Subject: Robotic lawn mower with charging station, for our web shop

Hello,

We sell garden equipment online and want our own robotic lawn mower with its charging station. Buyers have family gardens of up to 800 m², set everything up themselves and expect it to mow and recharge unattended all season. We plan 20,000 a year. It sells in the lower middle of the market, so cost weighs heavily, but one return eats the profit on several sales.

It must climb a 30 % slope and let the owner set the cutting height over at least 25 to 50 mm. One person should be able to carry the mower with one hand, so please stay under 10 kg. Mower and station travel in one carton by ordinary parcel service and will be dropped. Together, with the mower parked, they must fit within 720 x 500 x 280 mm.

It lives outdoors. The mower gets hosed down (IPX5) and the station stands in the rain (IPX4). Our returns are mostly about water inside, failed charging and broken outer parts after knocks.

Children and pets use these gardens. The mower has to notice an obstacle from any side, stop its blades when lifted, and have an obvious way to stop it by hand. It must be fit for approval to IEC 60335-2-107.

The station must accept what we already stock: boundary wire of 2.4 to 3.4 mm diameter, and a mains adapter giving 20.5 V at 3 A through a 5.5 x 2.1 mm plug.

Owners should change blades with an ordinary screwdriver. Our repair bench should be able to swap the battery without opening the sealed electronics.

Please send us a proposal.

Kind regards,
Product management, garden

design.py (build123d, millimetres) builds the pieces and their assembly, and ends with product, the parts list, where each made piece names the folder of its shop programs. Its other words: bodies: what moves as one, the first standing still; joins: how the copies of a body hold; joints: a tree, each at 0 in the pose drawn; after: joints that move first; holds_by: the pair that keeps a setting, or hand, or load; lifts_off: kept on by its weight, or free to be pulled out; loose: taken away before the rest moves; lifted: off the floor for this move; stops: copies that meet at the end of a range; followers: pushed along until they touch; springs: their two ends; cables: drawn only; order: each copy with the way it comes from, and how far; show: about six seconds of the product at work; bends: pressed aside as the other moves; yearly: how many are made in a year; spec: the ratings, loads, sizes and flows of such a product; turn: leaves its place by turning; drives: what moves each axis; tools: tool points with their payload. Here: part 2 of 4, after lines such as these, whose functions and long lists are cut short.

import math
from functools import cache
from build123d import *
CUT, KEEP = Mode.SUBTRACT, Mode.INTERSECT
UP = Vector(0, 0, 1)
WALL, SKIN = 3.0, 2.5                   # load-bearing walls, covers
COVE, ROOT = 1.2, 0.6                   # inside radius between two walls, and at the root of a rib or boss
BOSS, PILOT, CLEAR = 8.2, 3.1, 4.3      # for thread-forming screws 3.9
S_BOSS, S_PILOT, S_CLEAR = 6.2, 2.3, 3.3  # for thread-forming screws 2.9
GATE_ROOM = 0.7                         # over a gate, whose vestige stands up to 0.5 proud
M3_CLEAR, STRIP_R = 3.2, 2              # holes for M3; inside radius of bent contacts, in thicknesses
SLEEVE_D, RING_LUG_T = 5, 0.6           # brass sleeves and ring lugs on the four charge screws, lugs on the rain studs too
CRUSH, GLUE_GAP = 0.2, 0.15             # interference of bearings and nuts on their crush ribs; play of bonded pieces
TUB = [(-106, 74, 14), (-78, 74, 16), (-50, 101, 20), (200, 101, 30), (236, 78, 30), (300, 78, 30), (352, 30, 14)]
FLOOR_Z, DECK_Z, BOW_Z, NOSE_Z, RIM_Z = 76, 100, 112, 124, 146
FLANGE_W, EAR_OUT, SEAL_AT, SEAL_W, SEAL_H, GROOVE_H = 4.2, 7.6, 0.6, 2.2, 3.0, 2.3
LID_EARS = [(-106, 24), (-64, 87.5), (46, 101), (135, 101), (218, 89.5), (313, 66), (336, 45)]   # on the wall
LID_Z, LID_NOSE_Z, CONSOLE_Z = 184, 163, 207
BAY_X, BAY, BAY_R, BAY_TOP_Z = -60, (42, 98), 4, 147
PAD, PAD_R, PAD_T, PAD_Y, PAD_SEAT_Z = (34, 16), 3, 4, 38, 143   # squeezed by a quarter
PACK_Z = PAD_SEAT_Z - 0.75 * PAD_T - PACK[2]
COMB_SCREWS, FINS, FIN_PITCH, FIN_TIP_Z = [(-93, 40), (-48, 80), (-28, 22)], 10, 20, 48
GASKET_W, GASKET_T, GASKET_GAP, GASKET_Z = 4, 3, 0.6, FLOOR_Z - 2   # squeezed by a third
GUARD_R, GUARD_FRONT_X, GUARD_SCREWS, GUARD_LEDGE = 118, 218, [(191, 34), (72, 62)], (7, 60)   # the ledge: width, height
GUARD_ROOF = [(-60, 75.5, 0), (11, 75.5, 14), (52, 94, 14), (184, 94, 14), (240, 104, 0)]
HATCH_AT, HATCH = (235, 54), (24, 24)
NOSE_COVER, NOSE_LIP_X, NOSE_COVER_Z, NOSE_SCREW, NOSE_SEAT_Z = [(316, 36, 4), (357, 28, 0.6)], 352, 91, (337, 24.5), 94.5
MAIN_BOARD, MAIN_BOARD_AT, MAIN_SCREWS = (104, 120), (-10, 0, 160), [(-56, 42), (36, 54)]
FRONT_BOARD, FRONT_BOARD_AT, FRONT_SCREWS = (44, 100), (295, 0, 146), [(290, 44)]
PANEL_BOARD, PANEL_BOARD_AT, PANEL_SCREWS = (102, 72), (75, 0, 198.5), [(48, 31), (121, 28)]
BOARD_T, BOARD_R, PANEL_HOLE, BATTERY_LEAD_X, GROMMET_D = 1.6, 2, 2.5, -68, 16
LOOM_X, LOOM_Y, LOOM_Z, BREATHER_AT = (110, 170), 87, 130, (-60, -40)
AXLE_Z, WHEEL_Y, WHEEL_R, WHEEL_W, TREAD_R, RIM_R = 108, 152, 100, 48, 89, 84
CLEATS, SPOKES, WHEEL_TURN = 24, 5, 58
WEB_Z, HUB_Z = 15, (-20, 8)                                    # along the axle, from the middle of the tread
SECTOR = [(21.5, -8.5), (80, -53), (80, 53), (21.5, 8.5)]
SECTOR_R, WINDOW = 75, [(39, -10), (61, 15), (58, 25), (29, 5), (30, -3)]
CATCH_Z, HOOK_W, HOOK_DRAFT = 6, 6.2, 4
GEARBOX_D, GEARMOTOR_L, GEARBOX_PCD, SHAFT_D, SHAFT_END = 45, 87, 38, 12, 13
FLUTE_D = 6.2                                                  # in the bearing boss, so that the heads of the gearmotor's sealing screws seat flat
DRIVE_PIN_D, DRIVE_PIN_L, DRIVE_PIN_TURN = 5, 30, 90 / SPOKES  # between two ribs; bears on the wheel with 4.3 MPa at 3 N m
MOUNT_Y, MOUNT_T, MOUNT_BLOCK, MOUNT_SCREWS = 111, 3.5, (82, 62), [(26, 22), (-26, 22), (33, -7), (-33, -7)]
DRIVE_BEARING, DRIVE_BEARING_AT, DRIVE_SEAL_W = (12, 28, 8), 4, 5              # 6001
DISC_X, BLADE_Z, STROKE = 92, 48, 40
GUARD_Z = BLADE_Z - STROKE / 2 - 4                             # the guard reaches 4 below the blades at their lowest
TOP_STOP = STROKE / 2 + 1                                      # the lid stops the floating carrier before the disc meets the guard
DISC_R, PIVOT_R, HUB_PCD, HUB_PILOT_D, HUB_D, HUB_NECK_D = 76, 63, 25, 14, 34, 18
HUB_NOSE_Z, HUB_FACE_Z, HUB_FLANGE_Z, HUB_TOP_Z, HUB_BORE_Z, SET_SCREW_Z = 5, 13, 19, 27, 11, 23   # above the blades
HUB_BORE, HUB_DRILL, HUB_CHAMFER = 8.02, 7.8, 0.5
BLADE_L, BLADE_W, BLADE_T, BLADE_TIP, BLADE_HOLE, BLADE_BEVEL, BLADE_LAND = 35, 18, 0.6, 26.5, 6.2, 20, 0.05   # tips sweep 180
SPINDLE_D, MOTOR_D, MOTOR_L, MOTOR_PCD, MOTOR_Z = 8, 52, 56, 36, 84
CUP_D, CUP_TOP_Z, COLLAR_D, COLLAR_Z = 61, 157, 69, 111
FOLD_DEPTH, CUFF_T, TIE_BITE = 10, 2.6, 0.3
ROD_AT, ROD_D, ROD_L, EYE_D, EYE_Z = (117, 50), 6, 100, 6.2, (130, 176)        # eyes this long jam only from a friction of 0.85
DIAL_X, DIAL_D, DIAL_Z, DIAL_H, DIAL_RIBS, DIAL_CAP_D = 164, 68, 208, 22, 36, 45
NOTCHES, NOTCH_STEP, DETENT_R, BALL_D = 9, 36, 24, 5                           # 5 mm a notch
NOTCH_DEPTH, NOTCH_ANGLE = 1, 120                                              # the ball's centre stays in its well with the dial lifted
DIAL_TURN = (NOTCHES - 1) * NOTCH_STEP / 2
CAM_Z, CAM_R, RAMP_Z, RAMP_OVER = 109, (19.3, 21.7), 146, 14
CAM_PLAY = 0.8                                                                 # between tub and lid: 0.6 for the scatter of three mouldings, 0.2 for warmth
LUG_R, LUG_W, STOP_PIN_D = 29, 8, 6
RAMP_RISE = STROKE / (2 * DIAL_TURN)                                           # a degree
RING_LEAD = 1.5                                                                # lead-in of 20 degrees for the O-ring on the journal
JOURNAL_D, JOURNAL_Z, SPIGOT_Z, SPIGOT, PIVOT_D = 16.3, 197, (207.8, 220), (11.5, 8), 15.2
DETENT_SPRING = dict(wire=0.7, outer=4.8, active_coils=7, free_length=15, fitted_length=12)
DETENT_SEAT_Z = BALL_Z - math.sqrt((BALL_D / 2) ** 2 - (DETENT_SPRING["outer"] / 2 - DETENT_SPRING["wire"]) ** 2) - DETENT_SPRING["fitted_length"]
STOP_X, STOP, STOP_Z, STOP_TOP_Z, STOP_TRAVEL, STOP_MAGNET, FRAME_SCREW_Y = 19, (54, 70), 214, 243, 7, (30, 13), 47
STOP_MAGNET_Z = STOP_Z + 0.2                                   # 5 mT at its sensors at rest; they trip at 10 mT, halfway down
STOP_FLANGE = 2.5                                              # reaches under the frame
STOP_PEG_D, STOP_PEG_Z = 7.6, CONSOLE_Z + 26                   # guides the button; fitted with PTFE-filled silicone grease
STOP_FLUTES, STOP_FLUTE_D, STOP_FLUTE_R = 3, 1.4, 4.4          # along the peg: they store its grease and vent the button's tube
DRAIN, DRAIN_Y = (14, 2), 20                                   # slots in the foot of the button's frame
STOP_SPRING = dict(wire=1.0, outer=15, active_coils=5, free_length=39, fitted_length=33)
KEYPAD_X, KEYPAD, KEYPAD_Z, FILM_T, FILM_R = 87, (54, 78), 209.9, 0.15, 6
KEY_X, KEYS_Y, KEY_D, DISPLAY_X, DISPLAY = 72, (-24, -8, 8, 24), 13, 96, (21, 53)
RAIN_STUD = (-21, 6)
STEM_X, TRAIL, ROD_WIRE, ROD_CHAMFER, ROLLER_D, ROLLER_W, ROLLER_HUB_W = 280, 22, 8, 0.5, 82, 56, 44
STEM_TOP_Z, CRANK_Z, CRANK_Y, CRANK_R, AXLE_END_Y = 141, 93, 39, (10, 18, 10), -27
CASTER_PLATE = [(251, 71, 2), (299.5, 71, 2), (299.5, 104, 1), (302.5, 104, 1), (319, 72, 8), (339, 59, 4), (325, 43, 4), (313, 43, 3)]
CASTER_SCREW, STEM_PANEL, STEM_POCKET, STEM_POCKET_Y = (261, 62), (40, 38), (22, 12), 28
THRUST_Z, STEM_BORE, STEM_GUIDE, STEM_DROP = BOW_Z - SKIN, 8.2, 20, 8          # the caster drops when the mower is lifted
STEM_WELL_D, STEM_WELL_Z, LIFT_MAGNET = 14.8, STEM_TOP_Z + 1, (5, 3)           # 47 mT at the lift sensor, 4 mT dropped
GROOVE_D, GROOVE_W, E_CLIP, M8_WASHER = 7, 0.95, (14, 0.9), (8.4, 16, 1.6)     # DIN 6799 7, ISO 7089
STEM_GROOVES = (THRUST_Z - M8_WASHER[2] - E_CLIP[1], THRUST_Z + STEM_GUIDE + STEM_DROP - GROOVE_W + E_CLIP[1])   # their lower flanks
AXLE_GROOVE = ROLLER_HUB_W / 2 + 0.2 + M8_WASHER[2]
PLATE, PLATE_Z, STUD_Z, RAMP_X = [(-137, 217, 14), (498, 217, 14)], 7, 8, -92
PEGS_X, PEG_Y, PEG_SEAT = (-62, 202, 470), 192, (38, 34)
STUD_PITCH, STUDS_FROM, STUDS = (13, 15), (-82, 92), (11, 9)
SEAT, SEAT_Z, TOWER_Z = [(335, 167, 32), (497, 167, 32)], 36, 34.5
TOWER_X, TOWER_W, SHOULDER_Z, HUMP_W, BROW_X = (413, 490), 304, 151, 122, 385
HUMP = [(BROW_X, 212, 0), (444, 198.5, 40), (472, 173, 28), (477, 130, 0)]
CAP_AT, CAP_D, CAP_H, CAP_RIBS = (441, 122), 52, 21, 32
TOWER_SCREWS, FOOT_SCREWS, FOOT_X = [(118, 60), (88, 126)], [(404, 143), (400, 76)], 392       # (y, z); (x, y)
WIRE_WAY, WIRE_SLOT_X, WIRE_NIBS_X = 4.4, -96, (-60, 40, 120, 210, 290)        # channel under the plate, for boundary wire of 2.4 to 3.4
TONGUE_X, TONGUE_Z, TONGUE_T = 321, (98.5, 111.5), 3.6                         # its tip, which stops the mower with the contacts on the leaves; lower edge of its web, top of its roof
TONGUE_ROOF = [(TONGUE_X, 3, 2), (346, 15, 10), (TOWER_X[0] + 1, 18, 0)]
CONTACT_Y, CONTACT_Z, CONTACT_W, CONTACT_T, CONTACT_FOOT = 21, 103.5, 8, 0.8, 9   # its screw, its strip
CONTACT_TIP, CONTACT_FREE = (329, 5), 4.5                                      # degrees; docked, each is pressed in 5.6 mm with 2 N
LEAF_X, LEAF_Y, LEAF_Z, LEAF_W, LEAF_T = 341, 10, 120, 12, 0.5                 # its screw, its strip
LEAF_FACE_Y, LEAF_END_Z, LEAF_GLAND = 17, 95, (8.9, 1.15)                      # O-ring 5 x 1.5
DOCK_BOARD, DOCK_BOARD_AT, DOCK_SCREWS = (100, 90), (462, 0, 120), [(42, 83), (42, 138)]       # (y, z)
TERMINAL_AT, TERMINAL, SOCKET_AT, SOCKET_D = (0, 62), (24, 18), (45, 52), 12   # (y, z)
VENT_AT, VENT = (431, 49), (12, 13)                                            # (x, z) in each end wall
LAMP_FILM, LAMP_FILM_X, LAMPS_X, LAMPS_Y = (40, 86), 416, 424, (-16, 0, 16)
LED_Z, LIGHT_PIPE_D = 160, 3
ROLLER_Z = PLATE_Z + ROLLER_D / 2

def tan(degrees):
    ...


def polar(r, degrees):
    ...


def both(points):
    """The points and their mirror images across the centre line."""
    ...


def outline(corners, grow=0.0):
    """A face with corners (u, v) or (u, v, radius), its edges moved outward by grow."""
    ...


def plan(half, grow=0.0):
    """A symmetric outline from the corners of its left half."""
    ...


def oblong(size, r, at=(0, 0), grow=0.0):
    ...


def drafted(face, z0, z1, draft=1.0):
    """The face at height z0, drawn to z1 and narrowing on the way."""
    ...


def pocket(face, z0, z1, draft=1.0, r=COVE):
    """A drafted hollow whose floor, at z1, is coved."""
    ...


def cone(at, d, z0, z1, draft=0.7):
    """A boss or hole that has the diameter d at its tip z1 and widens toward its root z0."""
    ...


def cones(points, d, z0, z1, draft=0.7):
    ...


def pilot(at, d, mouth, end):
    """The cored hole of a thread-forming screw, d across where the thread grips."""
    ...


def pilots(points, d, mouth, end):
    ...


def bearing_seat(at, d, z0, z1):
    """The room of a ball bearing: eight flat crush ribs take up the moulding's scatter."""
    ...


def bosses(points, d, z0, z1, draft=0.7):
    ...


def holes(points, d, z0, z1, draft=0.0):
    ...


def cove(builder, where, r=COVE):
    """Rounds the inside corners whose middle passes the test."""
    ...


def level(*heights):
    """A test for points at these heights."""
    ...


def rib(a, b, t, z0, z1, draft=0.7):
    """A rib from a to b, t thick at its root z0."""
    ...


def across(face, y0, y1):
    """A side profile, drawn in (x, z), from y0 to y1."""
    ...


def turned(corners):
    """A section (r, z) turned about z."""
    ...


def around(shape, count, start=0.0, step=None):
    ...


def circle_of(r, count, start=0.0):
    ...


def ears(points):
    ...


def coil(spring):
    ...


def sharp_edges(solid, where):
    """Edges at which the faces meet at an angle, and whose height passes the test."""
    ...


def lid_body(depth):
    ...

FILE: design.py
def make_lid():
    """Closes the tub; its console shows through the bezel."""
    roof, dial, r = CONSOLE_Z - WALL, (DIAL_X, 0), DIAL_D / 2
    well, rods, rod_z, rod_end = (DIAL_X + DETENT_R, 0), both([ROD_AT]), EYE_Z[1] + TOP_STOP, DECK_Z + WALL + ROD_L + 0.4
    with BuildPart() as lid:
        add([lid_body(0), drafted(plan(TUB, FLANGE_W), RIM_Z, RIM_Z + WALL, 0), *cones(ears(LID_EARS), 10.5, RIM_Z, RIM_Z + WALL, 0),
             drafted(oblong(KEYPAD, 8, (KEYPAD_X, 0), 5), CONSOLE_Z, KEYPAD_Z, 40)])
        cove(lid, level(RIM_Z + WALL, LID_Z))
        add([lid_body(WALL), drafted(oblong(KEYPAD, 8, (KEYPAD_X, 0), 3), roof, KEYPAD_Z - SKIN, 40)], mode=CUT)
        add([
            # Scale of the dial; journal of the cam and well of the detent
            Pos(*dial, CONSOLE_Z) * turned([(r + 0.8, -1), (r + 8, -1), (r + 8, 0), (r + 7, 1), (r + 1.2, 1), (r + 0.8, 0)]),
            cone(dial, 23, roof + 1, JOURNAL_Z), cone(well, 10, roof + 1, DETENT_SEAT_Z - SKIN),
            # Upper seats of the guide rods, bosses of the panel board
            *cones(rods, 11, roof + 1, rod_z), *cones(both(PANEL_SCREWS), 5.4, roof + 1, PANEL_BOARD_AT[2] + BOARD_T),
            # Guide peg of the stop button, bosses of its frame
            cone((STOP_X, 0), STOP_PEG_D, CONSOLE_Z - 1, STOP_PEG_Z), *cones(both([(STOP_X, FRAME_SCREW_Y)]), S_BOSS, roof + 1, CONSOLE_Z - 10)])
        add([
            *cones(ears(LID_EARS), CLEAR, RIM_Z - 1, RIM_Z + WALL + 0.1, 0),
            # Windows for keys and display, ticks of the scale, rain studs
            *cones([(KEY_X, y) for y in KEYS_Y], KEY_D, KEYPAD_Z - 3, KEYPAD_Z, 0), drafted(oblong(DISPLAY, 1, (DISPLAY_X, 0)), KEYPAD_Z, KEYPAD_Z - 3, 0),
            *(Pos(*dial) * t for t in around(drafted(oblong((4, 1.2), 0, (r + 4, 0)), CONSOLE_Z + 1, CONSOLE_Z + 0.6, 0), NOTCHES, -DIAL_TURN, NOTCH_STEP)),
            *cones(both([RAIN_STUD]), 3.2, roof - 1, CONSOLE_Z + 1, 0),
            cone(dial, JOURNAL_D + 0.3, JOURNAL_Z, CONSOLE_Z), cone(dial, 19.6, CONSOLE_Z, CONSOLE_Z - 2.6, 0),   # O-ring 16 x 2
            cone(well, BALL_D + 0.2, CONSOLE_Z, DETENT_SEAT_Z),
            *cones(rods, ROD_D + 0.3, rod_z, rod_z + 0.9, 45), *cones(rods, ROD_D + 0.1, rod_z, rod_end, 0.6),
            cone(BREATHER_AT, 5, LID_Z - 4, LID_Z + 1, 0),   # under the breather
            *pilots(both(PANEL_SCREWS), 1.8, PANEL_BOARD_AT[2], roof + 1.7),   # screws 2.2
            *(Pos(STOP_X, 0) * f for f in cones(circle_of(STOP_FLUTE_R, STOP_FLUTES), STOP_FLUTE_D, STOP_PEG_Z, CONSOLE_Z)),   # grease flutes of the peg
            cone((STOP_X, 0), 3.6, roof - 1, CONSOLE_Z + 24), *pilots(both([(STOP_X, FRAME_SCREW_Y)]), S_PILOT, CONSOLE_Z, CONSOLE_Z - 8)], mode=CUT)
    return lid.part


def guard_body(depth):
    """What the guard encloses, measured depth inside its outer face."""
    def u(r, front):
        return plan([(DISC_X - r, r, r - 0.5), (front, r, 0)], -depth)
    with BuildPart() as body:
        add(drafted(u(GUARD_R - 3 - GUARD_LEDGE[0], 320), GUARD_Z, 112, 6))
        add(across(outline(GUARD_ROOF + [(240, 0), (-60, 0)], -depth), -150, 150), mode=KEEP)
        fillet([e for e in sharp_edges(body.part, lambda z: z > 70) if (e @ 0.5).X < 230], 8 - depth)
    with BuildPart() as wall:
        add(drafted(u(GUARD_R - 3, 234), GUARD_Z, GUARD_LEDGE[1] - depth, 4))
        fillet([e for e in wall.edges().group_by(Axis.Z)[-1] if (e @ 0.5).X < 220], 5.5 - depth)
    return body.part + wall.part


def make_guard():
    """The U round the disc, open toward the front."""
    seats = both(GUARD_SCREWS)
    with BuildPart() as guard:
        add(guard_body(0))
        add(drafted(plan([(DISC_X - GUARD_R, GUARD_R, GUARD_R - 0.5), (230, GUARD_R, 0)]), GUARD_Z, GUARD_Z + WALL, 1))
        bosses(seats, 15.5, GUARD_ROOF[2][1] - 1, DECK_Z, 2)
        add(guard_body(SKIN), mode=CUT)
        add(across(outline([(GUARD_FRONT_X + 0.6, 20), (GUARD_FRONT_X - 1, 112), (300, 112), (300, 20)]), -150, 150), mode=CUT)
        add(drafted(plan([(GUARD_FRONT_X - 8, 38, 10), (GUARD_FRONT_X + 8, 66, 0)]), 112, 88, 2), mode=CUT)
        cove(guard, level(GUARD_LEDGE[1]))
        holes(seats, 11, 85, DECK_Z - SKIN, 2)
        holes(seats, CLEAR, DECK_Z - 4, DECK_Z + 1)
        holes([(DISC_X, 0)], CUP_D + 4, 85, DECK_Z)
    return guard.part


def make_comb():
    """The finned cover of the battery bay. The pack stands in its pan, which stiffens it; rim and screw pads set the gasket's squeeze."""
    z, screws = GASKET_Z - WALL, both(COMB_SCREWS)
    edge = [(-100, 93, 6), (-39, 93, 6), (-32, 56, 6), (-21.5, 27, 6)]
    fin = across(outline([(-45, z + 1), (-76, FIN_TIP_Z, 3), (-83, FIN_TIP_Z, 3), (-96.5, z + 1)]), -3, 3) & rib((-110, 0), (-30, 0), 2.8, z + 1, FIN_TIP_Z - 1, 1)

    def bay(grow):
        return oblong(BAY, BAY_R, (BAY_X, 0), grow)
    with BuildPart() as pan:
        add(drafted(bay(2.6), z + 0.5, PACK_Z - WALL, 12))
        fillet(pan.edges().group_by(Axis.Z)[0], 2.5)
    with BuildPart() as comb:
        add(drafted(plan(edge), FLOOR_Z, z, 2))
        add(drafted(plan(edge, -SKIN), FLOOR_Z, GASKET_Z, 2), mode=CUT)
        add([pan.part, *cones(screws, 11.6, z + 1, FLOOR_Z), drafted(bay(-0.2), z + 1, FLOOR_Z + 3, 1)])
        cove(comb, lambda p: abs(p.X - BAY_X) < BAY[0] / 2 + WALL and abs(p.Y) < BAY[1] / 2 + WALL, ROOT)
        add([Pos(0, (k - (FINS - 1) / 2) * FIN_PITCH) * fin for k in range(FINS)])
        cove(comb, lambda p: p.Z < z + 0.01 and abs(abs(p.Y) - BAY[1] / 2) > 6, ROOT)
        add(pocket(bay(-1.7), FLOOR_Z + 3, PACK_Z, 0.6, ROOT), mode=CUT)
        holes(screws, 8, z, FLOOR_Z - WALL)
        holes(screws, CLEAR, z, FLOOR_Z + 1)
    return comb.part


def gasket_outline(grow=0.0):
    return oblong(BAY, BAY_R, (BAY_X, 0), GASKET_GAP + GASKET_W + grow) - oblong(BAY, BAY_R, (BAY_X, 0), GASKET_GAP - grow)


def make_bay_gasket():
    with BuildPart() as gasket:
        extrude(Pos(-BAY_X) * gasket_outline(), GASKET_T)
    return gasket.part


def make_battery_pad():
    with BuildPart() as pad:
        with BuildSketch():
            RectangleRounded(*PAD, PAD_R)
        extrude(amount=PAD_T)
    return pad.part


def make_hatch():
    """A rubber plug in each service opening behind the caster; drawn face down."""
    with BuildPart() as hatch:
        add(drafted(oblong(HATCH, 4, grow=2.5), 0, -2, 10))
        add(drafted(oblong(HATCH, 4, grow=0.3), 0, WALL + 0.1, 0))
        add(drafted(oblong(HATCH, 4, grow=0.8), WALL + 0.1, 5, 30))   # the lip that holds it
        add(drafted(oblong(HATCH, 4, grow=-2.5), 5, 0.5, 2), mode=CUT)
        add(drafted(oblong((13, 8), 1.5, (-2, 0)) - oblong((8, 4), 1, (-2, 0)), -2, -1, 0), mode=CUT)
    return hatch.part


def make_nose_cover():
    """Shields the charge leaves and backs them, and funnels the dock's tongue in between them."""
    screws, floor, throat = both([NOSE_SCREW]), NOSE_COVER_Z + SKIN, (LEAF_X + LEAF_W / 2 + 1.5, LEAF_FACE_Y + 0.2)
    room = [(318, 33.6, 2), (336, 30.2, 0.6), (332.5, 26.5, 3), (332.5, throat[1], 1), (*throat, 2), (throat[0] + 14, throat[1] + 14, 0)]
    ramp = outline([(300, floor), (NOSE_LIP_X - 4, floor), (NOSE_LIP_X, floor - 1.6), (NOSE_LIP_X, 80), (380, 80), (380, 130), (300, 130)])
    core = drafted(outline([(341.8, 20.4, 0.8), (347.6, 20.4, 0.8), (353, 26.4, 0.8), (341.8, 28.6, 0.8)]), NOSE_Z, floor, 0.6)
    with BuildPart() as cover:
        add(drafted(plan(NOSE_COVER, 0.7), NOSE_Z, NOSE_COVER_Z, 1.5))
        add(Pos(STEM_X, 0, NOSE_COVER_Z) * Solid.make_cone(43, 37.5, 12), mode=CUT)   # the caster swings past
        add((drafted(plan(room), NOSE_Z, NOSE_COVER_Z - 1, 0.7) & across(ramp, -50, 50)) - Pos(STEM_X, 0, NOSE_COVER_Z) * Solid.make_cone(45.8, 37.5, 18), mode=CUT)
        # The leaves lie sunk in the two cheeks
        add([drafted(oblong((LEAF_W + 1.2, 2 * (LEAF_FACE_Y + LEAF_T + 0.4)), 0, (LEAF_X, 0)), NOSE_Z, LEAF_END_Z - 0.5, 0.7), core, core.mirror(Plane.XZ)], mode=CUT)
        bosses(screws, 12.2, NOSE_COVER_Z + 1, NOSE_SEAT_Z + SKIN)
        holes(screws, 8, NOSE_COVER_Z, NOSE_SEAT_Z, 0.7)
        holes(screws, CLEAR, NOSE_Z, NOSE_SEAT_Z, 0.6)
    return cover.part


def strip(points, t, r):
    """The section of a bent strip whose one face runs through the points (x, z)."""
    p = [Vector(*q) for q in points]
    n = [UP.cross(b - a).normalized() for a, b in zip(p, p[1:])]
    other = [q + (a + b) * (t / (1 + a.dot(b))) for q, a, b in zip(p, n[:1] + n, n + n[-1:])]
    left = [0, *((b - a).cross(c - b).Z > 0 for a, b, c in zip(p, p[1:], p[2:])), 0]
    radii = [[0, *(r + t * (k == inside) for k in left[1:-1]), 0] for inside in (True, False)]
    return outline([(q.X, q.Y, s) for q, s in zip(p, radii[0])] + [(q.X, q.Y, s) for q, s in zip(other, radii[1])][::-1])


def leaf_line():
    """Underside of a charge leaf, about its screw: the foot, and the leg that hangs beside the dock's tongue."""
    return [(-4.5, 0), (LEAF_FACE_Y - LEAF_Y, 0), (LEAF_FACE_Y - LEAF_Y, LEAF_END_Z - LEAF_Z + LEAF_T)]


def make_charge_leaf():
    """Its upright face takes the dock's contact at any height"""
    with BuildPart() as leaf:
        add(across(strip(leaf_line(), LEAF_T, STRIP_R * LEAF_T), -LEAF_W / 2, LEAF_W / 2))
        holes([(0, 0)], M3_CLEAR, -1, 1)
    return leaf.part


def board(size, screws, at, hole=M3_CLEAR):
    with BuildPart() as part:
        with BuildSketch():
            RectangleRounded(*size, BOARD_R)
            with Locations([(x - at[0], y - at[1]) for x, y in screws]):
                Circle(hole / 2, mode=CUT)
        extrude(amount=BOARD_T)
    return part.part


def make_main_board():
    return board(MAIN_BOARD, both(MAIN_SCREWS), MAIN_BOARD_AT)


def make_front_board():
    return board(FRONT_BOARD, both(FRONT_SCREWS), FRONT_BOARD_AT)


def make_panel_board():
    return board(PANEL_BOARD, both(PANEL_SCREWS), PANEL_BOARD_AT, PANEL_HOLE)


# ================================================================ Drive

def make_motor_mount():
    """Carries a gearmotor, its wheel bearing and seal. z runs outward from the face that lies on the tub."""
    _, seat, width = DRIVE_BEARING
    top, gearbox_screws = DRIVE_BEARING_AT + width + DRIVE_SEAL_W + 0.5, circle_of(GEARBOX_PCD / 2, 4, 45)
    with BuildPart() as mount:
        add(drafted(oblong(MOUNT_BLOCK, 6), -9, MOUNT_T, 1))
        fillet(mount.edges().group_by(Axis.Z)[-1], 1.5)
        add(pocket(oblong(MOUNT_BLOCK, 6, grow=-2), -9, 0, 1), mode=CUT)
        bosses([(0, 0)], seat + 4.2, MOUNT_T - 1, top)
        add(around(rib((0, 0), (27, 0), 2, MOUNT_T - 1, MOUNT_T + 5), 4))
        cove(mount, lambda p: p.Z > 1, ROOT)
        add(turned([(0, -1), (12.53, -1), (12.63, DRIVE_BEARING_AT), (12.63, DRIVE_BEARING_AT + width), (seat / 2, DRIVE_BEARING_AT + width),
                    (seat / 2 + 0.08, top - 0.5), (seat / 2 + 0.5, top), (0, top)]), mode=CUT)
        add(bearing_seat((0, 0), seat, DRIVE_BEARING_AT, DRIVE_BEARING_AT + width), mode=CUT)
        add(turned([(23.6, 0), (26.4, 0), (26.4, 1.5, ROOT), (23.6, 1.5, ROOT)]), mode=CUT)   # O-ring 48 x 2
        holes(gearbox_screws, FLUTE_D, top, MOUNT_T, 0.7)
        holes(gearbox_screws, 3.3, -1, MOUNT_T + 1)
        holes(MOUNT_SCREWS, CLEAR, -1, MOUNT_T + 1)
    return mount.part


def hook_place():
    """On the outer edge of a window in the wheel cover, x pointing away from the window."""
    a, b = Vector(*WINDOW[1]), Vector(*WINDOW[2])
    return Plane((a + b) / 2, x_dir=(b - a).cross(UP), z_dir=UP).location


def rim_line():
    """Outside of the wheel's rim, crowned so that the tyre is keyed on it."""
    return [(RIM_R, -WHEEL_W / 2), (RIM_R + 0.4, 0), (RIM_R, WHEEL_W / 2 - SKIN)]


def make_wheel():
    """z runs outward from the middle of the tread."""
    low, top, web = -WHEEL_W / 2, WHEEL_W / 2 - SKIN, WEB_Z - WALL
    spoke = across(outline([(8, HUB_Z[1] - 1), (15, HUB_Z[1] - 1), (18, web + 1), (RIM_R - 1.5, web + 1), (RIM_R - 1.5, low + 6), (60, -4), (28, -4), (8, HUB_Z[0] + 3)]), -2, 2)
    slot = (DRIVE_PIN_L + 1.1, DRIVE_PIN_D + 0.58)   # at its mouth; it closes to 0.05 over the pin
    with BuildPart() as wheel:
        add(turned([(0, HUB_Z[0]), (9.2, HUB_Z[0]), (9.5, HUB_Z[1] - WALL), (15, HUB_Z[1] - WALL), (18, web), (RIM_R - 3.2, web, COVE), (RIM_R - 2.6, low), *rim_line(),
                    (RIM_R - 2.6, top), (RIM_R - 2.8, WEB_Z, COVE), (16.5, WEB_Z), (13.5, HUB_Z[1], COVE), (0, HUB_Z[1])]))
        add(around(spoke & rib((0, 0), (RIM_R, 0), 2.3, web + 1, low, 0.6), 2 * SPOKES))
        cove(wheel, lambda p: p.Z < WEB_Z - 1 and math.hypot(p.X, p.Y) > 20, ROOT)
        # Walled slot for the shaft's cross pin. Its floor lies between pin and washer
        add(Rot(Z=DRIVE_PIN_TURN) * drafted(oblong(slot, 0.8, grow=2.9), web + 1, HUB_Z[0], 0.6) - cone((0, 0), 28, web + 1, HUB_Z[1] - 1, 25))
        add([Rot(Z=DRIVE_PIN_TURN) * drafted(oblong(slot, 0.8), HUB_Z[0], HUB_Z[1] - WALL, 0.6), cone((0, 0), SHAFT_D - 1, HUB_Z[0], HUB_Z[0] + 2.2, 30)], mode=CUT)
        holes([(0, 0)], SHAFT_D + 0.1, *HUB_Z)
        # Slots and catches for the cover's hooks
        add(around(hook_place() * drafted(oblong((2.2, 9), 0, (-1.3, 0)), web + 1, CATCH_Z + 0.1, 1), SPOKES))
        add(around(hook_place() * drafted(oblong((3, 7), 0, (1.3, 0)), web, WEB_Z, 0), SPOKES), mode=CUT)
    return wheel.part


def make_tyre():
    """Moulded over the wheel, with two staggered rows of cleats."""
    half = WHEEL_W / 2
    cleat = drafted(outline([(TREAD_R - 2, -3.6), (WHEEL_R, -1.5, 0.9), (WHEEL_R, 1.5, 0.9), (TREAD_R - 2, 3.6)]), 0, half - 0.5, 0.8)
    with BuildPart() as tyre:
        add(turned([*rim_line(), (RIM_R, half), (TREAD_R - 0.4, half), (TREAD_R, 1.4), (TREAD_R + 4.8, 1), (TREAD_R + 5, 0), (TREAD_R + 4.8, -1), (TREAD_R, -1.4), (TREAD_R - 0.4, -half)]))
        add(around(cleat, CLEATS) + around(cleat.mirror(Plane.XY), CLEATS, 180 / CLEATS))
    return tyre.part


def make_wheel_cover(hooked=True):
    """A five-spoked cap that snaps into the wheel and hides its nut."""
    face, back, floor = WHEEL_W / 2 + 0.5, WHEEL_W / 2 - SKIN + 0.5, WEB_Z + 4.5

    def sector(grow, z0, z1):
        return drafted(outline([(*p, 1.5 + 4) for p in SECTOR], grow), z0, z1, 28) & cone((0, 0), 2 * (SECTOR_R + grow - (z0 - z1) * tan(28)), z0 + 1, z1, 28)

    def window(grow, z0, z1):
        return drafted(outline([(*p, 0.6) for p in WINDOW], grow + (z0 - z1) * tan(28)), z0, z1, 28)
    hook = across(outline([(0, WEB_Z + 1), (-0.15, CATCH_Z), (-0.9, CATCH_Z), (-0.9, CATCH_Z - 0.8), (0.5, CATCH_Z - 3.5), (1.2, CATCH_Z - 3.5), (1.6, WEB_Z + 1)]), -4, 4)
    with BuildPart() as cover:
        add(turned([(0, face), (SECTOR_R + 2, face), (SECTOR_R + 2.5, face - 0.5), (RIM_R - 0.4, face - 0.5), (RIM_R - 0.3, back - 0.5), (SECTOR_R + 2, back - 0.5), (SECTOR_R + 1.5, back), (0, back)]))
        add(drafted(oblong((2, 30), 0, (RIM_R + 1 - GATE_ROOM, 0)), back - 1, face, 0), mode=CUT)   # a flat keeps the gate's vestige off the tyre
        add(around(sector(1.2, back + 0.5, floor - SKIN), SPOKES))
        add(around(window(2.2, floor - 1, WEB_Z + 0.3), SPOKES))
        if hooked:
            add(around(hook_place() * (hook & rib((-3, 0), (4, 0), HOOK_W, WEB_Z + 1, 0, HOOK_DRAFT)), SPOKES))
        add(around(sector(0, face, floor), SPOKES), mode=CUT)
        add(around(window(0, floor, WEB_Z + 0.3), SPOKES), mode=CUT)
    return cover.part


# ================================================================ Cutting unit and its height

HUB_SCREWS = circle_of(HUB_PCD / 2, 3, 20)

def make_blade():
    """A standard 35 x 18 razor blade, about its pivot."""
    tail, land = BLADE_TIP - BLADE_L, BLADE_LAND
    bevel = (BLADE_T - land) / tan(BLADE_BEVEL)
    with BuildPart() as blade:
        with BuildSketch(Plane.YZ.offset(tail)):
            Polygon((-BLADE_W / 2, 0), (BLADE_W / 2, 0), (BLADE_W / 2, land), (BLADE_W / 2 - bevel, BLADE_T), (bevel - BLADE_W / 2, BLADE_T), (-BLADE_W / 2, land), align=None)
        extrude(amount=BLADE_L)
        holes([(0, 0)], BLADE_HOLE, -1, 1)
    return blade.part


def make_disc():
    """z is measured from the underside of the blades."""
    pivots = circle_of(PIVOT_R, 3)
    wear = Solid.revolve(Plane.XZ * outline([(PIVOT_R - 8.5, 2.5), (PIVOT_R - 7.5, 1.1), (PIVOT_R - 6, 1.1), (PIVOT_R - 5, 2.5)]), 50, Axis.Z)
    with BuildPart() as disc:
        add(turned([(HUB_PILOT_D / 2 + 0.05, HUB_FACE_Z - WALL), (23.5, HUB_FACE_Z - WALL), (46, 2), (DISC_R, 2), (DISC_R - 0.05, 4.8), (46.5, 4.8), (24, HUB_FACE_Z),
                    (HUB_PILOT_D / 2 + 0.55, HUB_FACE_Z), (HUB_PILOT_D / 2 + 0.05, HUB_FACE_Z - 0.5)]))
        add(around(wear & Rot(Z=25) * drafted(outline([(40, -14), (70, -30), (70, 30), (40, 14)]), 2.5, 1, 10), 3, -25))
        bosses(pivots, 8, 2.5, 0.9, 10)
        bosses(pivots, 12, 4, 7.6, 3)
        with BuildSketch(Plane.XY.offset(4.8)):   # pockets for nuts M4, which three crush ribs keep in
            with PolarLocations(PIVOT_R, 3):
                RegularPolygon(3.55, 6, major_radius=False)
                with PolarLocations((7 - CRUSH) / 2 + 0.8, 3, 30):
                    Circle(0.8, mode=CUT)
        extrude(amount=3, mode=CUT)
        holes(pivots, 4.1, 0, 6)
        holes(HUB_SCREWS, CLEAR, HUB_FACE_Z - 4, HUB_FACE_Z + 1)
    return disc.part


def make_hub():
    """Sits on the blade motor's 8 mm shaft; z as on the disc."""
    with BuildPart() as hub:
        add(turned([(0, HUB_NOSE_Z), (HUB_PILOT_D / 2, HUB_NOSE_Z), (HUB_PILOT_D / 2, HUB_FACE_Z), (HUB_D / 2, HUB_FACE_Z), (HUB_D / 2, HUB_FLANGE_Z),
                    (HUB_NECK_D / 2, HUB_FLANGE_Z), (HUB_NECK_D / 2, HUB_TOP_Z), (0, HUB_TOP_Z)]))
        holes([(0, 0)], HUB_DRILL, HUB_TOP_Z, HUB_BORE_Z)
        holes([(0, 0)], HUB_BORE, HUB_TOP_Z, HUB_BORE_Z + 0.5)
        levels = hub.edges().filter_by(GeomType.CIRCLE).group_by(Axis.Z)
        chamfer(levels[0] + levels[-1], HUB_CHAMFER)
        holes(HUB_SCREWS, 4, HUB_FACE_Z, HUB_FLANGE_Z)   # M4
        add(Solid.make_cylinder(2, HUB_NECK_D, Plane.YZ.shift_origin((0, 0, SET_SCREW_Z))), mode=CUT)   # M4 set screw
    return hub.part


def fork_room():
    """The carrier's left eye is a fork, open outward, so that no error in the spacing of the rods can pinch it."""
    r, start = EYE_D / 2, ROD_AT[1] - 0.8
    return Pos(ROD_AT[0], start) * drafted(outline([(-r, -r, r - 0.1), (r, -r, r - 0.1), (r + 60 * tan(0.6), 60), (-r - 60 * tan(0.6), 60)]), EYE_Z[0] - 1, EYE_Z[1] + 1, 0)


def make_carrier(cored=True, eye=(EYE_D, 0)):
    """The motor's cup. It slides on two greased rods, which are shut in between tub and lid, and rests on the cam by its own weight"""
    floor, plate, axis = MOTOR_Z - WALL, CUP_TOP_Z - WALL, (DISC_X, 0)
    nose_z = RAMP_Z + 2 * math.hypot(1, math.degrees(RAMP_RISE) / CAM_R[0]) + 0.02
    nose = outline([(-2, nose_z - 2, 1.95), (2, nose_z - 2, 1.95), (2.15, CUP_TOP_Z), (-2.15, CUP_TOP_Z)])
    with BuildPart() as carrier:
        add(drafted(plan([(DISC_X - 35, 35, 34), (ROD_AT[0] - 20, 35, 6), (ROD_AT[0] - 6, ROD_AT[1] + 8, 6), (ROD_AT[0] + 8, ROD_AT[1] + 8, 7), (DISC_X + 45, 20, 10)]), CUP_TOP_Z, plate, 1))
        add(drafted(Pos(*axis) * Face(Wire.make_circle(CUP_D / 2)), plate, floor, 0.6))
        bosses([axis], 22, floor + 1, floor - 4)
        cove(carrier, lambda p: p.Z < CUP_TOP_Z)
        for end in EYE_Z:
            bosses(both([ROD_AT]), 11.4, plate + 1.5, end)
        gusset = across(outline([(0, plate + 1), (27, plate + 1), (27, CUP_TOP_Z + 2), (0, EYE_Z[1] - 3)]), -3, 3) & rib((0, 0), (26, 0), 2.4, plate + 1, EYE_Z[1])
        gussets = [Pos(*ROD_AT) * Rot(Z=way) * gusset for way in (-125, -75)]
        add(gussets + [g.mirror(Plane.XZ) for g in gussets])
        cove(carrier, lambda p: p.Z > plate - 0.01, ROOT)
        add(Solid.extrude(Plane.YZ.offset(DISC_X + 36) * nose, (DIAL_X - CAM_R[0] + 2 - DISC_X - 36, 0, 0)) & drafted(plan([(DISC_X + 36.3, 6, 0), (DIAL_X - CAM_R[0] + 1.8, 6, 0)]), CUP_TOP_Z, RAMP_Z - 2, 1))
        add(pocket(Pos(*axis) * Face(Wire.make_circle(CUP_D / 2 - SKIN)), CUP_TOP_Z, MOTOR_Z, 0.6), mode=CUT)
        holes([axis], 15.96, floor - 4, MOTOR_Z)   # shaft seal 8 x 16 x 5
        add(cone((ROD_AT[0], -ROD_AT[1]), eye[0], *EYE_Z[::-1], eye[1]) + cone((ROD_AT[0], -ROD_AT[1]), EYE_D - 2, EYE_Z[0], EYE_Z[0] + 1.6, 45), mode=CUT)
        if cored:
            add(fork_room(), mode=CUT)
        holes([(DISC_X + x, y) for x, y in circle_of(MOTOR_PCD / 2, 4, 45)], CLEAR, floor - 1, MOTOR_Z + 1)
    return carrier.part


def bellows_line(grow):
    """From the cuff on the tub's collar to the cuff under the carrier's flange, as (r, z)."""
    low, high, top = COLLAR_Z + 1, CUP_TOP_Z - WALL - 8, CUP_TOP_Z - WALL
    folds = [((COLLAR_D + (CUP_D - COLLAR_D) * k / 8) / 2 + FOLD_DEPTH * (k % 2) + grow, low + (high - low) * k / 8) for k in range(1, 8)]
    cuff = CUP_D / 2 - 0.1 + grow
    mouth = [(cuff, top)] if grow else [(cuff, top - COVE), (cuff + COVE, top)]   # chamfered inside, for the cove of the carrier's flange
    return [(COLLAR_D / 2 + grow, DECK_Z + WALL + 0.5), (COLLAR_D / 2 + grow, low), *folds, (cuff, high), *mouth]


def make_bellows():
    """Of 40 Shore A, with deep folds 1 mm thick: 3 N press it right down, and the carrier gives it 5.5"""
    r, top = bellows_line(CUFF_T)[-1]
    with BuildPart() as bellows:
        add(turned(bellows_line(0) + bellows_line(CUFF_T)[::-1]))
        add(turned([(r - 1, top - 6.5), (r + 1.6, top - 5.4), (r + 1.6, top - 4.05), (r - 1, top - 4.05)]))   # a bead under the upper tie
    return bellows.part


def make_height_cam():
    """A drum with a helical edge on the dial's shaft. The carrier rests on its -x side"""
    span, base, shoulder = DIAL_TURN + RAMP_OVER, CAM_Z + WALL, JOURNAL_Z - CAM_PLAY
    low, high = RAMP_Z - span * RAMP_RISE, RAMP_Z + span * RAMP_RISE
    steps = [-span + 2 * span * k / 24 for k in range(25)]

    def rail(r, z):
        return Edge.make_spline([Vector(*polar(r, 180 + a), z if z else RAMP_Z + a * RAMP_RISE) for a in steps])
    rails = [rail(CAM_R[0] - 2, None), rail(CAM_R[1] + 2, None), rail(CAM_R[1] + 2, high + 5), rail(CAM_R[0] - 2, high + 5)]
    sides = [Face.make_surface_from_curves(a, b) for a, b in zip(rails, rails[1:] + rails[:1])]
    above = Solid(Shell(sides + [Face(Wire.make_polygon([e @ end for e in rails])) for end in (0, 1)]))
    gap = drafted(outline([(0, 0), polar(40, span - 180 - 2), polar(40, 180 - span + 2)], 0.6), high + 1, base, 0.7)
    with BuildPart() as cam:
        add(turned([(CAM_R[0] - 0.65, base), (CAM_R[1] + 0.65, base), (CAM_R[1], high), (CAM_R[0], high)]))
        add([above, gap], mode=CUT)
        add(turned([(0, CAM_Z), (CAM_R[1] + 0.75, CAM_Z), (CAM_R[1] + 0.65, base), (10.5, base, COVE), (9.5, shoulder), (JOURNAL_D / 2 + 0.1, shoulder),
                    (JOURNAL_D / 2 - 0.05, SPIGOT_Z[0] - RING_LEAD, 1), (JOURNAL_D / 2 - 0.05 - RING_LEAD * tan(20), SPIGOT_Z[0]), (0, SPIGOT_Z[0])]))
        cove(cam, lambda p: level(base)(p) and math.hypot(p.X, p.Y) < CAM_R[0])
        add(drafted(oblong((12, LUG_W), 1, (LUG_R - 3, 0)), CAM_Z, base, 0))
        add(drafted(spigot(0), *SPIGOT_Z, 0.6))
        add(turned([(0, CAM_Z), (PIVOT_D / 2 + 0.22, CAM_Z), (6.7, JOURNAL_Z - 3.5), (5.5, JOURNAL_Z - 3.5), (5.3, SPIGOT_Z[0] - SKIN, COVE), (0, SPIGOT_Z[0] - SKIN)]), mode=CUT)
        add(pilot((0, 0), PILOT, SPIGOT_Z[1], SPIGOT_Z[0]), mode=CUT)   # blind, so that no water passes the O-ring
    return cam.part


def spigot(grow):
    return Face(Wire.make_circle(SPIGOT[0] / 2 + grow)) & oblong((SPIGOT[1] + 2 * grow, 20), 0)


def make_dial():
    """z is measured from its lower edge. Nine notches under it take the detent ball, and its hub keeps the O-ring in."""
    r, seat, recess = DIAL_D / 2, SPIGOT_Z[1] - DIAL_Z, DIAL_CAP_D / 2
    flute = cone(polar(r + 0.5, 0), 3.4, DIAL_H, 1.5, 1.2)
    flank = (NOTCH_DEPTH + 1) * tan(NOTCH_ANGLE / 2)
    notch = Solid.extrude(Plane.YZ.offset(DETENT_R - 4) * outline([(-flank, -1), (flank, -1), (0, NOTCH_DEPTH)]), (8, 0, 0))
    with BuildPart() as dial:
        add(turned([(0, 0), (9, 0), (9.2, seat, ROOT), (DETENT_R - 1.6, seat, COVE), (DETENT_R - 1.4, 0), (DETENT_R + 1.2, 0), (DETENT_R + 1.5, DIAL_H - SKIN, COVE),
                    (r - 3.9, DIAL_H - SKIN, COVE), (r - 3.2, 0), (r, 0), (r - 0.5, DIAL_H - 1.5), (r - 2, DIAL_H), (recess, DIAL_H), (recess, DIAL_H - SKIN), (recess - 0.9, DIAL_H - SKIN),
                    (recess - 1, seat + SKIN, COVE), (0, seat + SKIN)]))
        add(around(flute, DIAL_RIBS, 180 / DIAL_RIBS), mode=CUT)
        add(around(notch, NOTCHES, -DIAL_TURN, NOTCH_STEP), mode=CUT)
        add(drafted(spigot(0.1), 0, seat, 0.6), mode=CUT)
        holes([(0, 0)], CLEAR, seat - 1, seat + 4)
        add(drafted(outline([(recess + 2, -2.5), (recess + 7, 0), (recess + 2, 2.5)]), DIAL_H, DIAL_H - 0.5, 0), mode=CUT)   # pointer
    return dial.part


def make_dial_cap():
    """Self-adhesive; it is peeled off to reach the dial's screw."""
    with BuildPart() as cap:
        add(turned([(0, 0), (DIAL_CAP_D / 2 - 0.4, 0), ((DIAL_CAP_D - GLUE_GAP) / 2, 0.5), ((DIAL_CAP_D - GLUE_GAP) / 2, SKIN), (0, SKIN)]))
    return cap.part


def make_detent_spring():
    return coil(DETENT_SPRING)


# ================================================================ Controls

def stop_body(depth):
    """Upright where it slides in its frame, then leaning in to the pad."""
    levels = [(STOP_Z, STOP, 0, 3), (STOP_Z + 8, (STOP[0] - 0.4, STOP[1] - 0.4), 0, 3), (STOP_TOP_Z - depth, (STOP[0] - 9, STOP[1] - 17), -2, 5)]
    return Solid.make_loft([(Pos(0, 0, z) * oblong(size, r + 1, (dx, 0), -depth)).outer_wire() for z, size, dx, r in levels], ruled=True)


def make_stop_button():
    roof, leg = STOP_TOP_Z - SKIN, [(STOP_MAGNET[0] - STOP_X, STOP_MAGNET[1])]
    with BuildPart() as button:
        add(stop_body(0))
        fillet(button.edges().group_by(Axis.Z)[-1], 2)
        add(drafted(oblong(STOP, 4, grow=STOP_FLANGE), STOP_Z, STOP_Z + SKIN, 0))
        add(stop_body(SKIN), mode=CUT)
        cove(button, level(roof))
        add([Pos(x, 0, STOP_TOP_Z) * drafted(oblong((1.6, 40), 0.7), 0, 0.4, 10) for x in range(-18, 15, 4)])
        # Guide tube, and the leg of its magnet
        bosses([(0, 0)], 12, roof + 1, STOP_Z + 0.5)
        holes([(0, 0)], 7.9, STOP_Z, roof, 0.7)
        bosses(leg, 9, roof + 1, STOP_MAGNET_Z)
        holes(leg, 4.2, STOP_Z, roof, 0.7)
        holes(leg, 6 + GLUE_GAP, STOP_Z, STOP_MAGNET_Z + 3)   # magnet 6 x 3, south pole down
    return button.part


def make_stop_frame():
    """Keeps the stop button on the console."""
    top = STOP_Z + 2 * SKIN
    with BuildPart() as frame:
        add(drafted(oblong(STOP, 4, grow=6), CONSOLE_Z, top, 3))
        fillet(frame.edges().group_by(Axis.Z)[-1], 1.5)
        add(drafted(oblong((10, 2 * FRAME_SCREW_Y + 10), 4.5), CONSOLE_Z, CONSOLE_Z + SKIN, 0))
        add(drafted(oblong(STOP, 4, grow=STOP_FLANGE + GATE_ROOM + 0.2), CONSOLE_Z, STOP_Z + SKIN, 1), mode=CUT)
        add(drafted(oblong(STOP, 4, grow=0.25), STOP_Z, top, 0), mode=CUT)
        holes(both([(0, FRAME_SCREW_Y)]), S_CLEAR, CONSOLE_Z, top)
        add([drafted(oblong((STOP[0] + 20, DRAIN[0]), 0, p), CONSOLE_Z, CONSOLE_Z + DRAIN[1], 10) for p in both([(0, DRAIN_Y)])], mode=CUT)
    return frame.part


def make_stop_spring():
    return coil(STOP_SPRING)


def film(size):
    with BuildPart() as part:
        with BuildSketch():
            RectangleRounded(*size, FILM_R)
        extrude(amount=FILM_T)
    return part.part


def make_keypad_film():
    return film(KEYPAD)


# ================================================================ Caster

def make_caster_rod():
    """About its stem; z from the ground."""
    corners = [Vector(0, 0, STEM_TOP_Z), Vector(0, 0, CRANK_Z), Vector(0, CRANK_Y, CRANK_Z), Vector(-TRAIL, CRANK_Y, ROLLER_Z), Vector(-TRAIL, AXLE_END_Y, ROLLER_Z)]
    with BuildPart() as rod:
        with BuildLine() as path:
            start = corners[0]
            for before, corner, after, r in zip(corners, corners[1:], corners[2:], CRANK_R):
                a, b = (corner - before).normalized(), (after - corner).normalized()
                Line(start, corner - a * r)
                TangentArc(corner - a * r, corner + b * r, tangent=a)
                start = corner + b * r
            Line(start, corners[-1])
        with BuildSketch(Plane.XY.offset(STEM_TOP_Z)):
            Circle(ROD_WIRE / 2)
        sweep(path=path.line)
        chamfer(rod.faces().filter_by(GeomType.PLANE).edges(), ROD_CHAMFER)
        # Grooves for three E-clips, and the pocket of the lift magnet
        groove = turned([(GROOVE_D / 2, 0), (ROD_WIRE, 0), (ROD_WIRE, GROOVE_W), (GROOVE_D / 2, GROOVE_W)])
        add([*(Pos(0, 0, z) * groove for z in STEM_GROOVES), Pos(-TRAIL, AXLE_GROOVE, ROLLER_Z) * Rot(X=-90) * groove], mode=CUT)
        holes([(0, 0)], LIFT_MAGNET[0] + 0.1, STEM_TOP_Z, STEM_TOP_Z - LIFT_MAGNET[1])
    return rod.part


def make_caster_plate(bore=(STEM_BORE, 0)):
    """The horned cover under the bow. The caster's stem turns and slides in its sleeve, whose ribs centre it in the tub's tower."""
    stem, top = (STEM_X, 0), THRUST_Z + STEM_GUIDE
    fits = STEM_WELL_D - 0.1 + 2 * (STEM_WELL_Z - top) * tan(0.7)
    with BuildPart() as plate:
        add(drafted(plan(CASTER_PLATE), BOW_Z, THRUST_Z, 2))
        bosses([stem], 12.4, BOW_Z - 1, top)
        add([Pos(*stem) * (r & cone((0, 0), fits, BOW_Z - 1, top)) for r in around(rib((0, 0), (10, 0), 2.6, BOW_Z - 1, top), 6)])
        add(cone(stem, bore[0], THRUST_Z, top, bore[1]) + cone(stem, STEM_BORE - 1, THRUST_Z, THRUST_Z + 1, 45), mode=CUT)
        add(drafted(oblong(STEM_PANEL, 12, stem, 0.6) - oblong(STEM_PANEL, 12, stem, -0.6), THRUST_Z, THRUST_Z + 0.6, 0), mode=CUT)
        add([drafted(oblong(STEM_POCKET, 3, p), THRUST_Z, THRUST_Z + 1, 15) for p in both([(STEM_X, STEM_POCKET_Y)])], mode=CUT)
        holes(both([CASTER_SCREW]), CLEAR, THRUST_Z, BOW_Z)
    return plate.part


def make_roller_half():
    """Two of these, welded face to face at z = 0, are the roller."""
    r, w, hub = ROLLER_D / 2, ROLLER_W / 2, ROLLER_HUB_W / 2
    bore = ROD_WIRE / 2 + 0.15
    with BuildPart() as half:
        add(turned([(bore + 0.25, 0), (bore + 2.8, 0), (bore + 3.05, hub - WALL), (14.5, hub - WALL), (18, w - WALL), (r - 3.5, w - WALL, 10), (r - WALL, 0), (r, 0), (r - 0.5, w, 13),
                    (16.5, w), (16, w - 1), (14.5, w - 1), (12.5, hub), (bore, hub)]))
        # Ribs, whose tips reach into the other half and centre it
        ribs = turned([(bore + 1, 2), (r - 10, 2), (r - 8, -3), (r - WALL - 0.6, -3), (r - WALL - 0.15, 0), (r - 1.5, 0), (r - 2, w - 1.5, 11.5), (17, w - 1.5), (14, hub - 1.5), (bore + 1, hub - 1.5)])
        add(around(ribs & rib((0, 0), (r, 0), 2.1, w, -4, 0.6), 6, 15))
    return half.part


# ================================================================ Dock

def plate_body(depth):
    """The plate with its entry ramp and the tower's seat, measured depth inside its face."""
    ramp = outline([(PLATE[0][0] - 5, 2), (RAMP_X, PLATE_Z), (520, PLATE_Z), (520, -20), (PLATE[0][0] - 5, -20)], -depth)
    with BuildPart() as body:
        add(drafted(plan(PLATE, -depth), 0, PLATE_Z + 1, 8))
        add(across(ramp, -250, 250), mode=KEEP)
    with BuildPart() as seat:
        add(drafted(plan(SEAT, -depth - 1), 0, SEAT_Z - depth, 2))
        fillet(seat.edges().group_by(Axis.Z)[-1], 4 - depth)
    pockets = [drafted(oblong(PEG_SEAT, 12, p, depth), PLATE_Z + 1, WALL - depth - 0.01 * bool(depth), 15) for p in both([(x, PEG_Y) for x in PEGS_X])]
    footprint = oblong((200, 400), 0, (FOOT_X + 96, 0)) if depth else plan([(FOOT_X - 1, TOWER_W / 2 + 1.5, 4), (TOWER_X[1] + 1.5, TOWER_W / 2 + 1.5, 24)])
    recess = drafted(footprint, SEAT_Z + 1, TOWER_Z - min(depth, 2.7), 3)
    return body.part + seat.part - pockets - recess


def make_dock_plate():
    pegs = both([(x, PEG_Y) for x in PEGS_X])
    grid = [(STUDS_FROM[0] + i * STUD_PITCH[0], STUDS_FROM[1] + j * STUD_PITCH[1]) for i in range(STUDS[0]) for j in range(STUDS[1])]
    flat = [(x, y) for x, y in grid if y < PLATE[0][1] - 8 and (abs(x - PEGS_X[0]) > 24 or y < PEG_Y - 23)]
    slope = [(RAMP_X - 8 - i * STUD_PITCH[0], STUDS_FROM[1] - 2 + j * (STUD_PITCH[1] - 0.5)) for i in range(3) for j in range(STUDS[1])]
    side = WIRE_WAY / 2 + 0.8
    with BuildPart() as plate:
        add(plate_body(0))
        add(plate_body(WALL), mode=CUT)
        # Ribs and the tower's bosses underneath
        add([rib((RAMP_X, y), (SEAT[0][0] + 2.5, y), 2, PLATE_Z - 2, 0, 1) for y in (-152, -115, -60, -20, -side, side, 20, 60, 115, 152)]
            + [rib((x, -PLATE[0][1] + 2), (x, PLATE[0][1] - 2), 2, PLATE_Z - 2, 0, 1) for x in (RAMP_X + 1, -4, 80, 160, 258, 320)]
            + cones(both(FOOT_SCREWS), BOSS, TOWER_Z - 1, TOWER_Z - 12))
        # Cross slots for the ground pegs
        add([*(drafted(oblong((22, 3), 1, p) + oblong((3, 22), 1, p), 0, WALL, 0) for p in pegs), *pilots(both(FOOT_SCREWS), PILOT, TOWER_Z, TOWER_Z - 12)], mode=CUT)
        # The boundary wire comes in by a slot in the ramp, snakes between nibs under the plate, and leaves below its terminal
        add([rib((WIRE_SLOT_X - 5, 0), (PLATE[1][0] + 5, 0), WIRE_WAY, 0, PLATE_Z - WALL, 1), rib((PLATE[0][0] - 5, 0), (WIRE_SLOT_X, 0), WIRE_WAY + 0.4, 0, PLATE_Z + 1, 1)], mode=CUT)
        bosses([(x + 6 * k, (-1) ** k * (WIRE_WAY / 2 + 0.1)) for x in WIRE_NIBS_X for k in range(3)], 2.6, PLATE_Z - 2, 0.5, 1)
        add(drafted(oblong((10, 8), 1, (TOWER_X[0] + 2, 0)), TOWER_Z + 1, TOWER_Z - 0.5, 5), mode=CUT)   # clears the front panel's gate
        # Studs that give the wheels grip
        add(cones(both(flat), 3.6, PLATE_Z - 0.5, STUD_Z, 25) + [cone(p, 4.4, z - 1, z + 1.7, 18) for p in both(slope) for z in [PLATE_Z + (p[0] - RAMP_X) / 10]])
    return plate.part


def lengthwise(face, x0, x1, draft=1.0):
    """A section (y, z) at x0, drawn to x1 and narrowing on the way."""
    return Plane.YZ * drafted(face, x0, x1, draft)


@cache
def tower_body(depth):
    """The tower with its shoulders and its head, measured depth inside its face."""
    back = outline([(300, 0), (TOWER_X[1] + 3.5, 0), (TOWER_X[1] - 18.5, 210), (300, 210)], -depth)
    with BuildPart() as base:
        add(lengthwise(oblong((TOWER_W, SHOULDER_Z), 0, (0, SHOULDER_Z / 2), -depth), 400, 500))
        add(across(back, -200, 200), mode=KEEP)
        fillet([e for e in base.edges() if (e @ 0.5).X > 470 and abs((e % 0.5).Z) > 0.9], 24 - depth)
        fillet([e for e in sharp_edges(base.part, lambda z: z > SHOULDER_Z - 10) if (e @ 0.5).X > 405], 9 - depth)
    with BuildPart() as hump:
        add(lengthwise(oblong((HUMP_W, 130), 0, (0, 175), -depth), 370, 500))
        add(across(outline([(360, hump_roof(360)), *HUMP[1:], (360, 130)], -depth), -100, 100), mode=KEEP)
        fillet([e for e in sharp_edges(hump.part, lambda z: z > 140) if (e @ 0.5).X > 380], 12 - depth)
    w, z = HUMP_W / 2, SHOULDER_Z
    blend = outline([(w + 30, z - 20), (w + 30, z - 1.5), (w - 1.8, z - 1.5, 13), (w - 1.8, z + 14), (-w + 1.8, z + 14), (-w + 1.8, z - 1.5, 13), (-w - 30, z - 1.5), (-w - 30, z - 20)], 1.2 - depth)
    return base.part + hump.part + lengthwise(blend, 400, 462 - depth)


def either(points):
    """Points (y, z) on both sides of the centre plane."""
    return [(side * y, z) for y, z in points for side in (1, -1)]


def hump_slope():
    return (HUMP[0][1] - HUMP[1][1]) / (HUMP[1][0] - HUMP[0][0])


def hump_roof(x):
    return HUMP[0][1] - (x - BROW_X) * hump_slope()


def cap_place(side):
    """On a shoulder of the tower, which slopes by its draft."""
    return Pos(CAP_AT[0], side * CAP_AT[1], SHOULDER_Z - (CAP_AT[0] - 400) * tan(1)) * Rot(Y=1)


def cap_holes():
    """For the screws of the two caps, and for the light pipes under the film."""
    return [cap_place(side) * cone((0, 0), CLEAR, -5, 90, 0) for side in (1, -1)] + cones([(LAMPS_X, y) for y in LAMPS_Y], LIGHT_PIPE_D + 0.1, hump_roof(LAMPS_X) + 50, hump_roof(LAMPS_X) - 5)


def vents():
    """A shallow panel with two slots, in each end wall of the tower."""
    wall = TOWER_W / 2 - (VENT_AT[0] - 400) * tan(1)
    slots = [oblong((VENT[0] - 4, 2.4), 0.5, (VENT_AT[0], VENT_AT[1] + dz)) for dz in (-2.6, 2.6)]
    return [across(oblong(VENT, 0.8, VENT_AT), side * (wall - 1), side * 200) + [across(s, side * (wall - 6), side * wall) for s in slots] for side in (1, -1)]


def tower_back(z):
    return TOWER_X[1] + 3.5 - 22 * z / 210


def under_tower():
    """The room below the tower's foot, which rises a little toward the back."""
    front, w = TOWER_X[0], TOWER_W / 2 + 10
    return across(outline([(front - 20, -10), (520, -10), (520, TOWER_Z + 1.5), (front, TOWER_Z), (front - 20, TOWER_Z)]), -w, w)


def make_dock_tower(cored=True):
    """Open toward the mower and below."""
    front = TOWER_X[0]
    away = outline([(300, -10), (front, -10), (front, 168), (404, 184, 20), (BROW_X, 196), (BROW_X, 230), (300, 230)])
    with BuildPart() as tower:
        add(tower_body(0))
        add(tower_body(WALL), mode=CUT)
        add([across(away, -200, 200), under_tower()], mode=CUT)
        # Bosses for the front panel and the board
        seats = [(p, BOSS, PILOT) for p in either(TOWER_SCREWS)] + [(p, S_BOSS, S_PILOT) for p in either(DOCK_SCREWS)]
        add([Plane.YZ * cone(p, d, tower_back(p[1]) - 2.2, DOCK_BOARD_AT[0]) for p, d, _ in seats])
        add([Plane.YZ * pilot(p, d, DOCK_BOARD_AT[0], tower_back(p[1]) - 2.8) for p, _, d in seats], mode=CUT)
        # Upright seats for the loop terminal and the supply socket
        for at, hole in ((TERMINAL_AT, lambda grow: oblong(TERMINAL, 1, grow=grow)), (SOCKET_AT, lambda grow: Face(Wire.make_circle(SOCKET_D / 2 + 0.15 + grow)))):
            add((back_place(*at) * drafted(hole(5.5), 5, -WALL, 2)) & tower_body(1))
            add([back_place(*at) * s for s in (drafted(hole(3), 6, 0, 2), drafted(hole(0), 0, -WALL, 0))], mode=CUT)
        if cored:
            add(cap_holes() + vents(), mode=CUT)
    return tower.part


def back_place(y, z):
    """A seat sunk into the tower's leaning back wall, local z outward."""
    return Plane.YZ.location * Pos(y, z, tower_back(z + 16))


def foot_holes():
    return [cone(p, CLEAR, TOWER_Z + WALL + 1, -40, 0) for p in both(FOOT_SCREWS)]


def make_dock_front(cored=True):
    """Closes the tower, and carries the charging tongue, the chin of the head and the foot."""
    face, back = TOWER_X[0], TOWER_X[0] + WALL
    drop = (WALL + 0.3) * math.hypot(1, hump_slope())
    chin = outline([(back, 167), (383, 173, 3), (375, 199, 3), (BROW_X - 0.5, hump_roof(BROW_X) - 0.5), (BROW_X - 0.3, hump_roof(BROW_X - 0.3) - drop), (back, hump_roof(back) - drop)])
    chin_room = outline([(back + 2, 169.4), (385, 175.5, COVE), (378, 199, COVE), (BROW_X + 4, 215), (back + 2, 215)])
    low, high = TONGUE_Z
    roof = lengthwise(oblong((50, TONGUE_T), 0, (0, high - TONGUE_T / 2)), face, TONGUE_X, 0.6) & drafted(plan(TONGUE_ROOF), low, high + 1, 0)
    web = lengthwise(oblong((TONGUE_T, high - low - 1), 0, (0, (low + high - 1) / 2)), face, TONGUE_X + 1, 0.6)
    lead_in = across(outline([(TONGUE_X, low), (TONGUE_X + 16, low), (TONGUE_X, low + 6)]), -5, 5)
    gusset = across(outline([(FOOT_X + 2, TOWER_Z + 2), (face + 1, TOWER_Z + 2), (face + 1, 72)]), -3, 3) & lengthwise(oblong((2.4, 90), 0, (0, 60)), face + 1, FOOT_X, 1)
    with BuildPart() as front:
        add(tower_body(WALL + 0.3) & Solid.make_box(WALL, 400, 250, Plane((face, -200, TOWER_Z))))
        add(lengthwise(oblong((TOWER_W - 8, WALL + 0.4), 0, (0, TOWER_Z + WALL / 2 + 0.2)), face, FOOT_X, 0.6))
        cove(front, lambda p: abs(p.Y) < 1 and p.Z > TOWER_Z + 1)
        add([Pos(0, s * y) * gusset for y in (55, 90) for s in (1, -1)])
        cove(front, lambda p: 50 < abs(p.Y) < 95, ROOT)
        add(across(chin, -60, 60) & lengthwise(oblong((96, 100), 0, (0, 190)), back, 370))
        add(across(chin_room, -60, 60) & lengthwise(oblong((91, 100), 0, (0, 190)), back + 1, 370), mode=CUT)
        cove(front, lambda p: abs(p.Y) < 50 and 160 < p.Z < 200 and p.X < back - 1)
        add([roof, web - lead_in])   # the tongue: a web between the two contacts, and a pointed roof over them
        cove(front, lambda p: abs(p.Y) < 20 and low - 1 < p.Z < high + 1, ROOT)
        # Pillars that reach back to the tower's bosses, holes for the contacts
        add([Plane.YZ * c for c in cones(either(TOWER_SCREWS), 12.6, back - 1, DOCK_BOARD_AT[0])])
        cove(front, lambda p: abs(p.X - back) < 0.01 and abs(p.Y) > 70)
        add([Plane.YZ * c for c in cones(either(TOWER_SCREWS), 8, face - 1, DOCK_BOARD_AT[0] - SKIN) + cones(either(TOWER_SCREWS), CLEAR, face, DOCK_BOARD_AT[0], 0)
             + cones(either([(CONTACT_Y, CONTACT_Z)]), SLEEVE_D + 0.1, face - 1, back + 1, 0)], mode=CUT)
        if cored:
            add(foot_holes(), mode=CUT)
    return front.part


def contact_line():
    """Underside of a dock contact as docked, about its screw: foot, root, knee and tip. x runs toward the tongue, z toward the mower."""
    return [(-4.5, 0), (CONTACT_FOOT, 0), (CONTACT_Y - LEAF_FACE_Y + CONTACT_T - 0.05, TOWER_X[0] - LEAF_X), (CONTACT_Y - CONTACT_TIP[1], TOWER_X[0] - CONTACT_TIP[0])]


def make_dock_contact():
    """A long spring beside the tongue; the two centre the mower's nose between them"""
    with BuildPart() as contact:
        add(across(strip(contact_line(), CONTACT_T, STRIP_R * CONTACT_T), -CONTACT_W / 2, CONTACT_W / 2))
        holes([(0, 0)], M3_CLEAR, -1, 1)
    return contact.part


def make_tower_cap():
    r = CAP_D / 2
    with BuildPart() as cap:
        add(turned([(0, 0), (BOSS / 2, 0), (BOSS / 2 + 0.2, CAP_H - SKIN, ROOT), (r - 3.6, CAP_H - SKIN, COVE), (r - 3.2, 0), (r, 0), (r - 0.4, CAP_H - 1), (r - 1.4, CAP_H), (0, CAP_H)]))
        add(pilot((0, 0), PILOT, 0, CAP_H - SKIN), mode=CUT)
        add(around(cone(polar(r + 0.3, 0), 2, CAP_H, 3, 1), CAP_RIBS), mode=CUT)
    return cap.part


def make_lamp_film():
    return film(LAMP_FILM)


def make_dock_board():
    return board(DOCK_BOARD, either(DOCK_SCREWS), DOCK_BOARD_AT[1:])
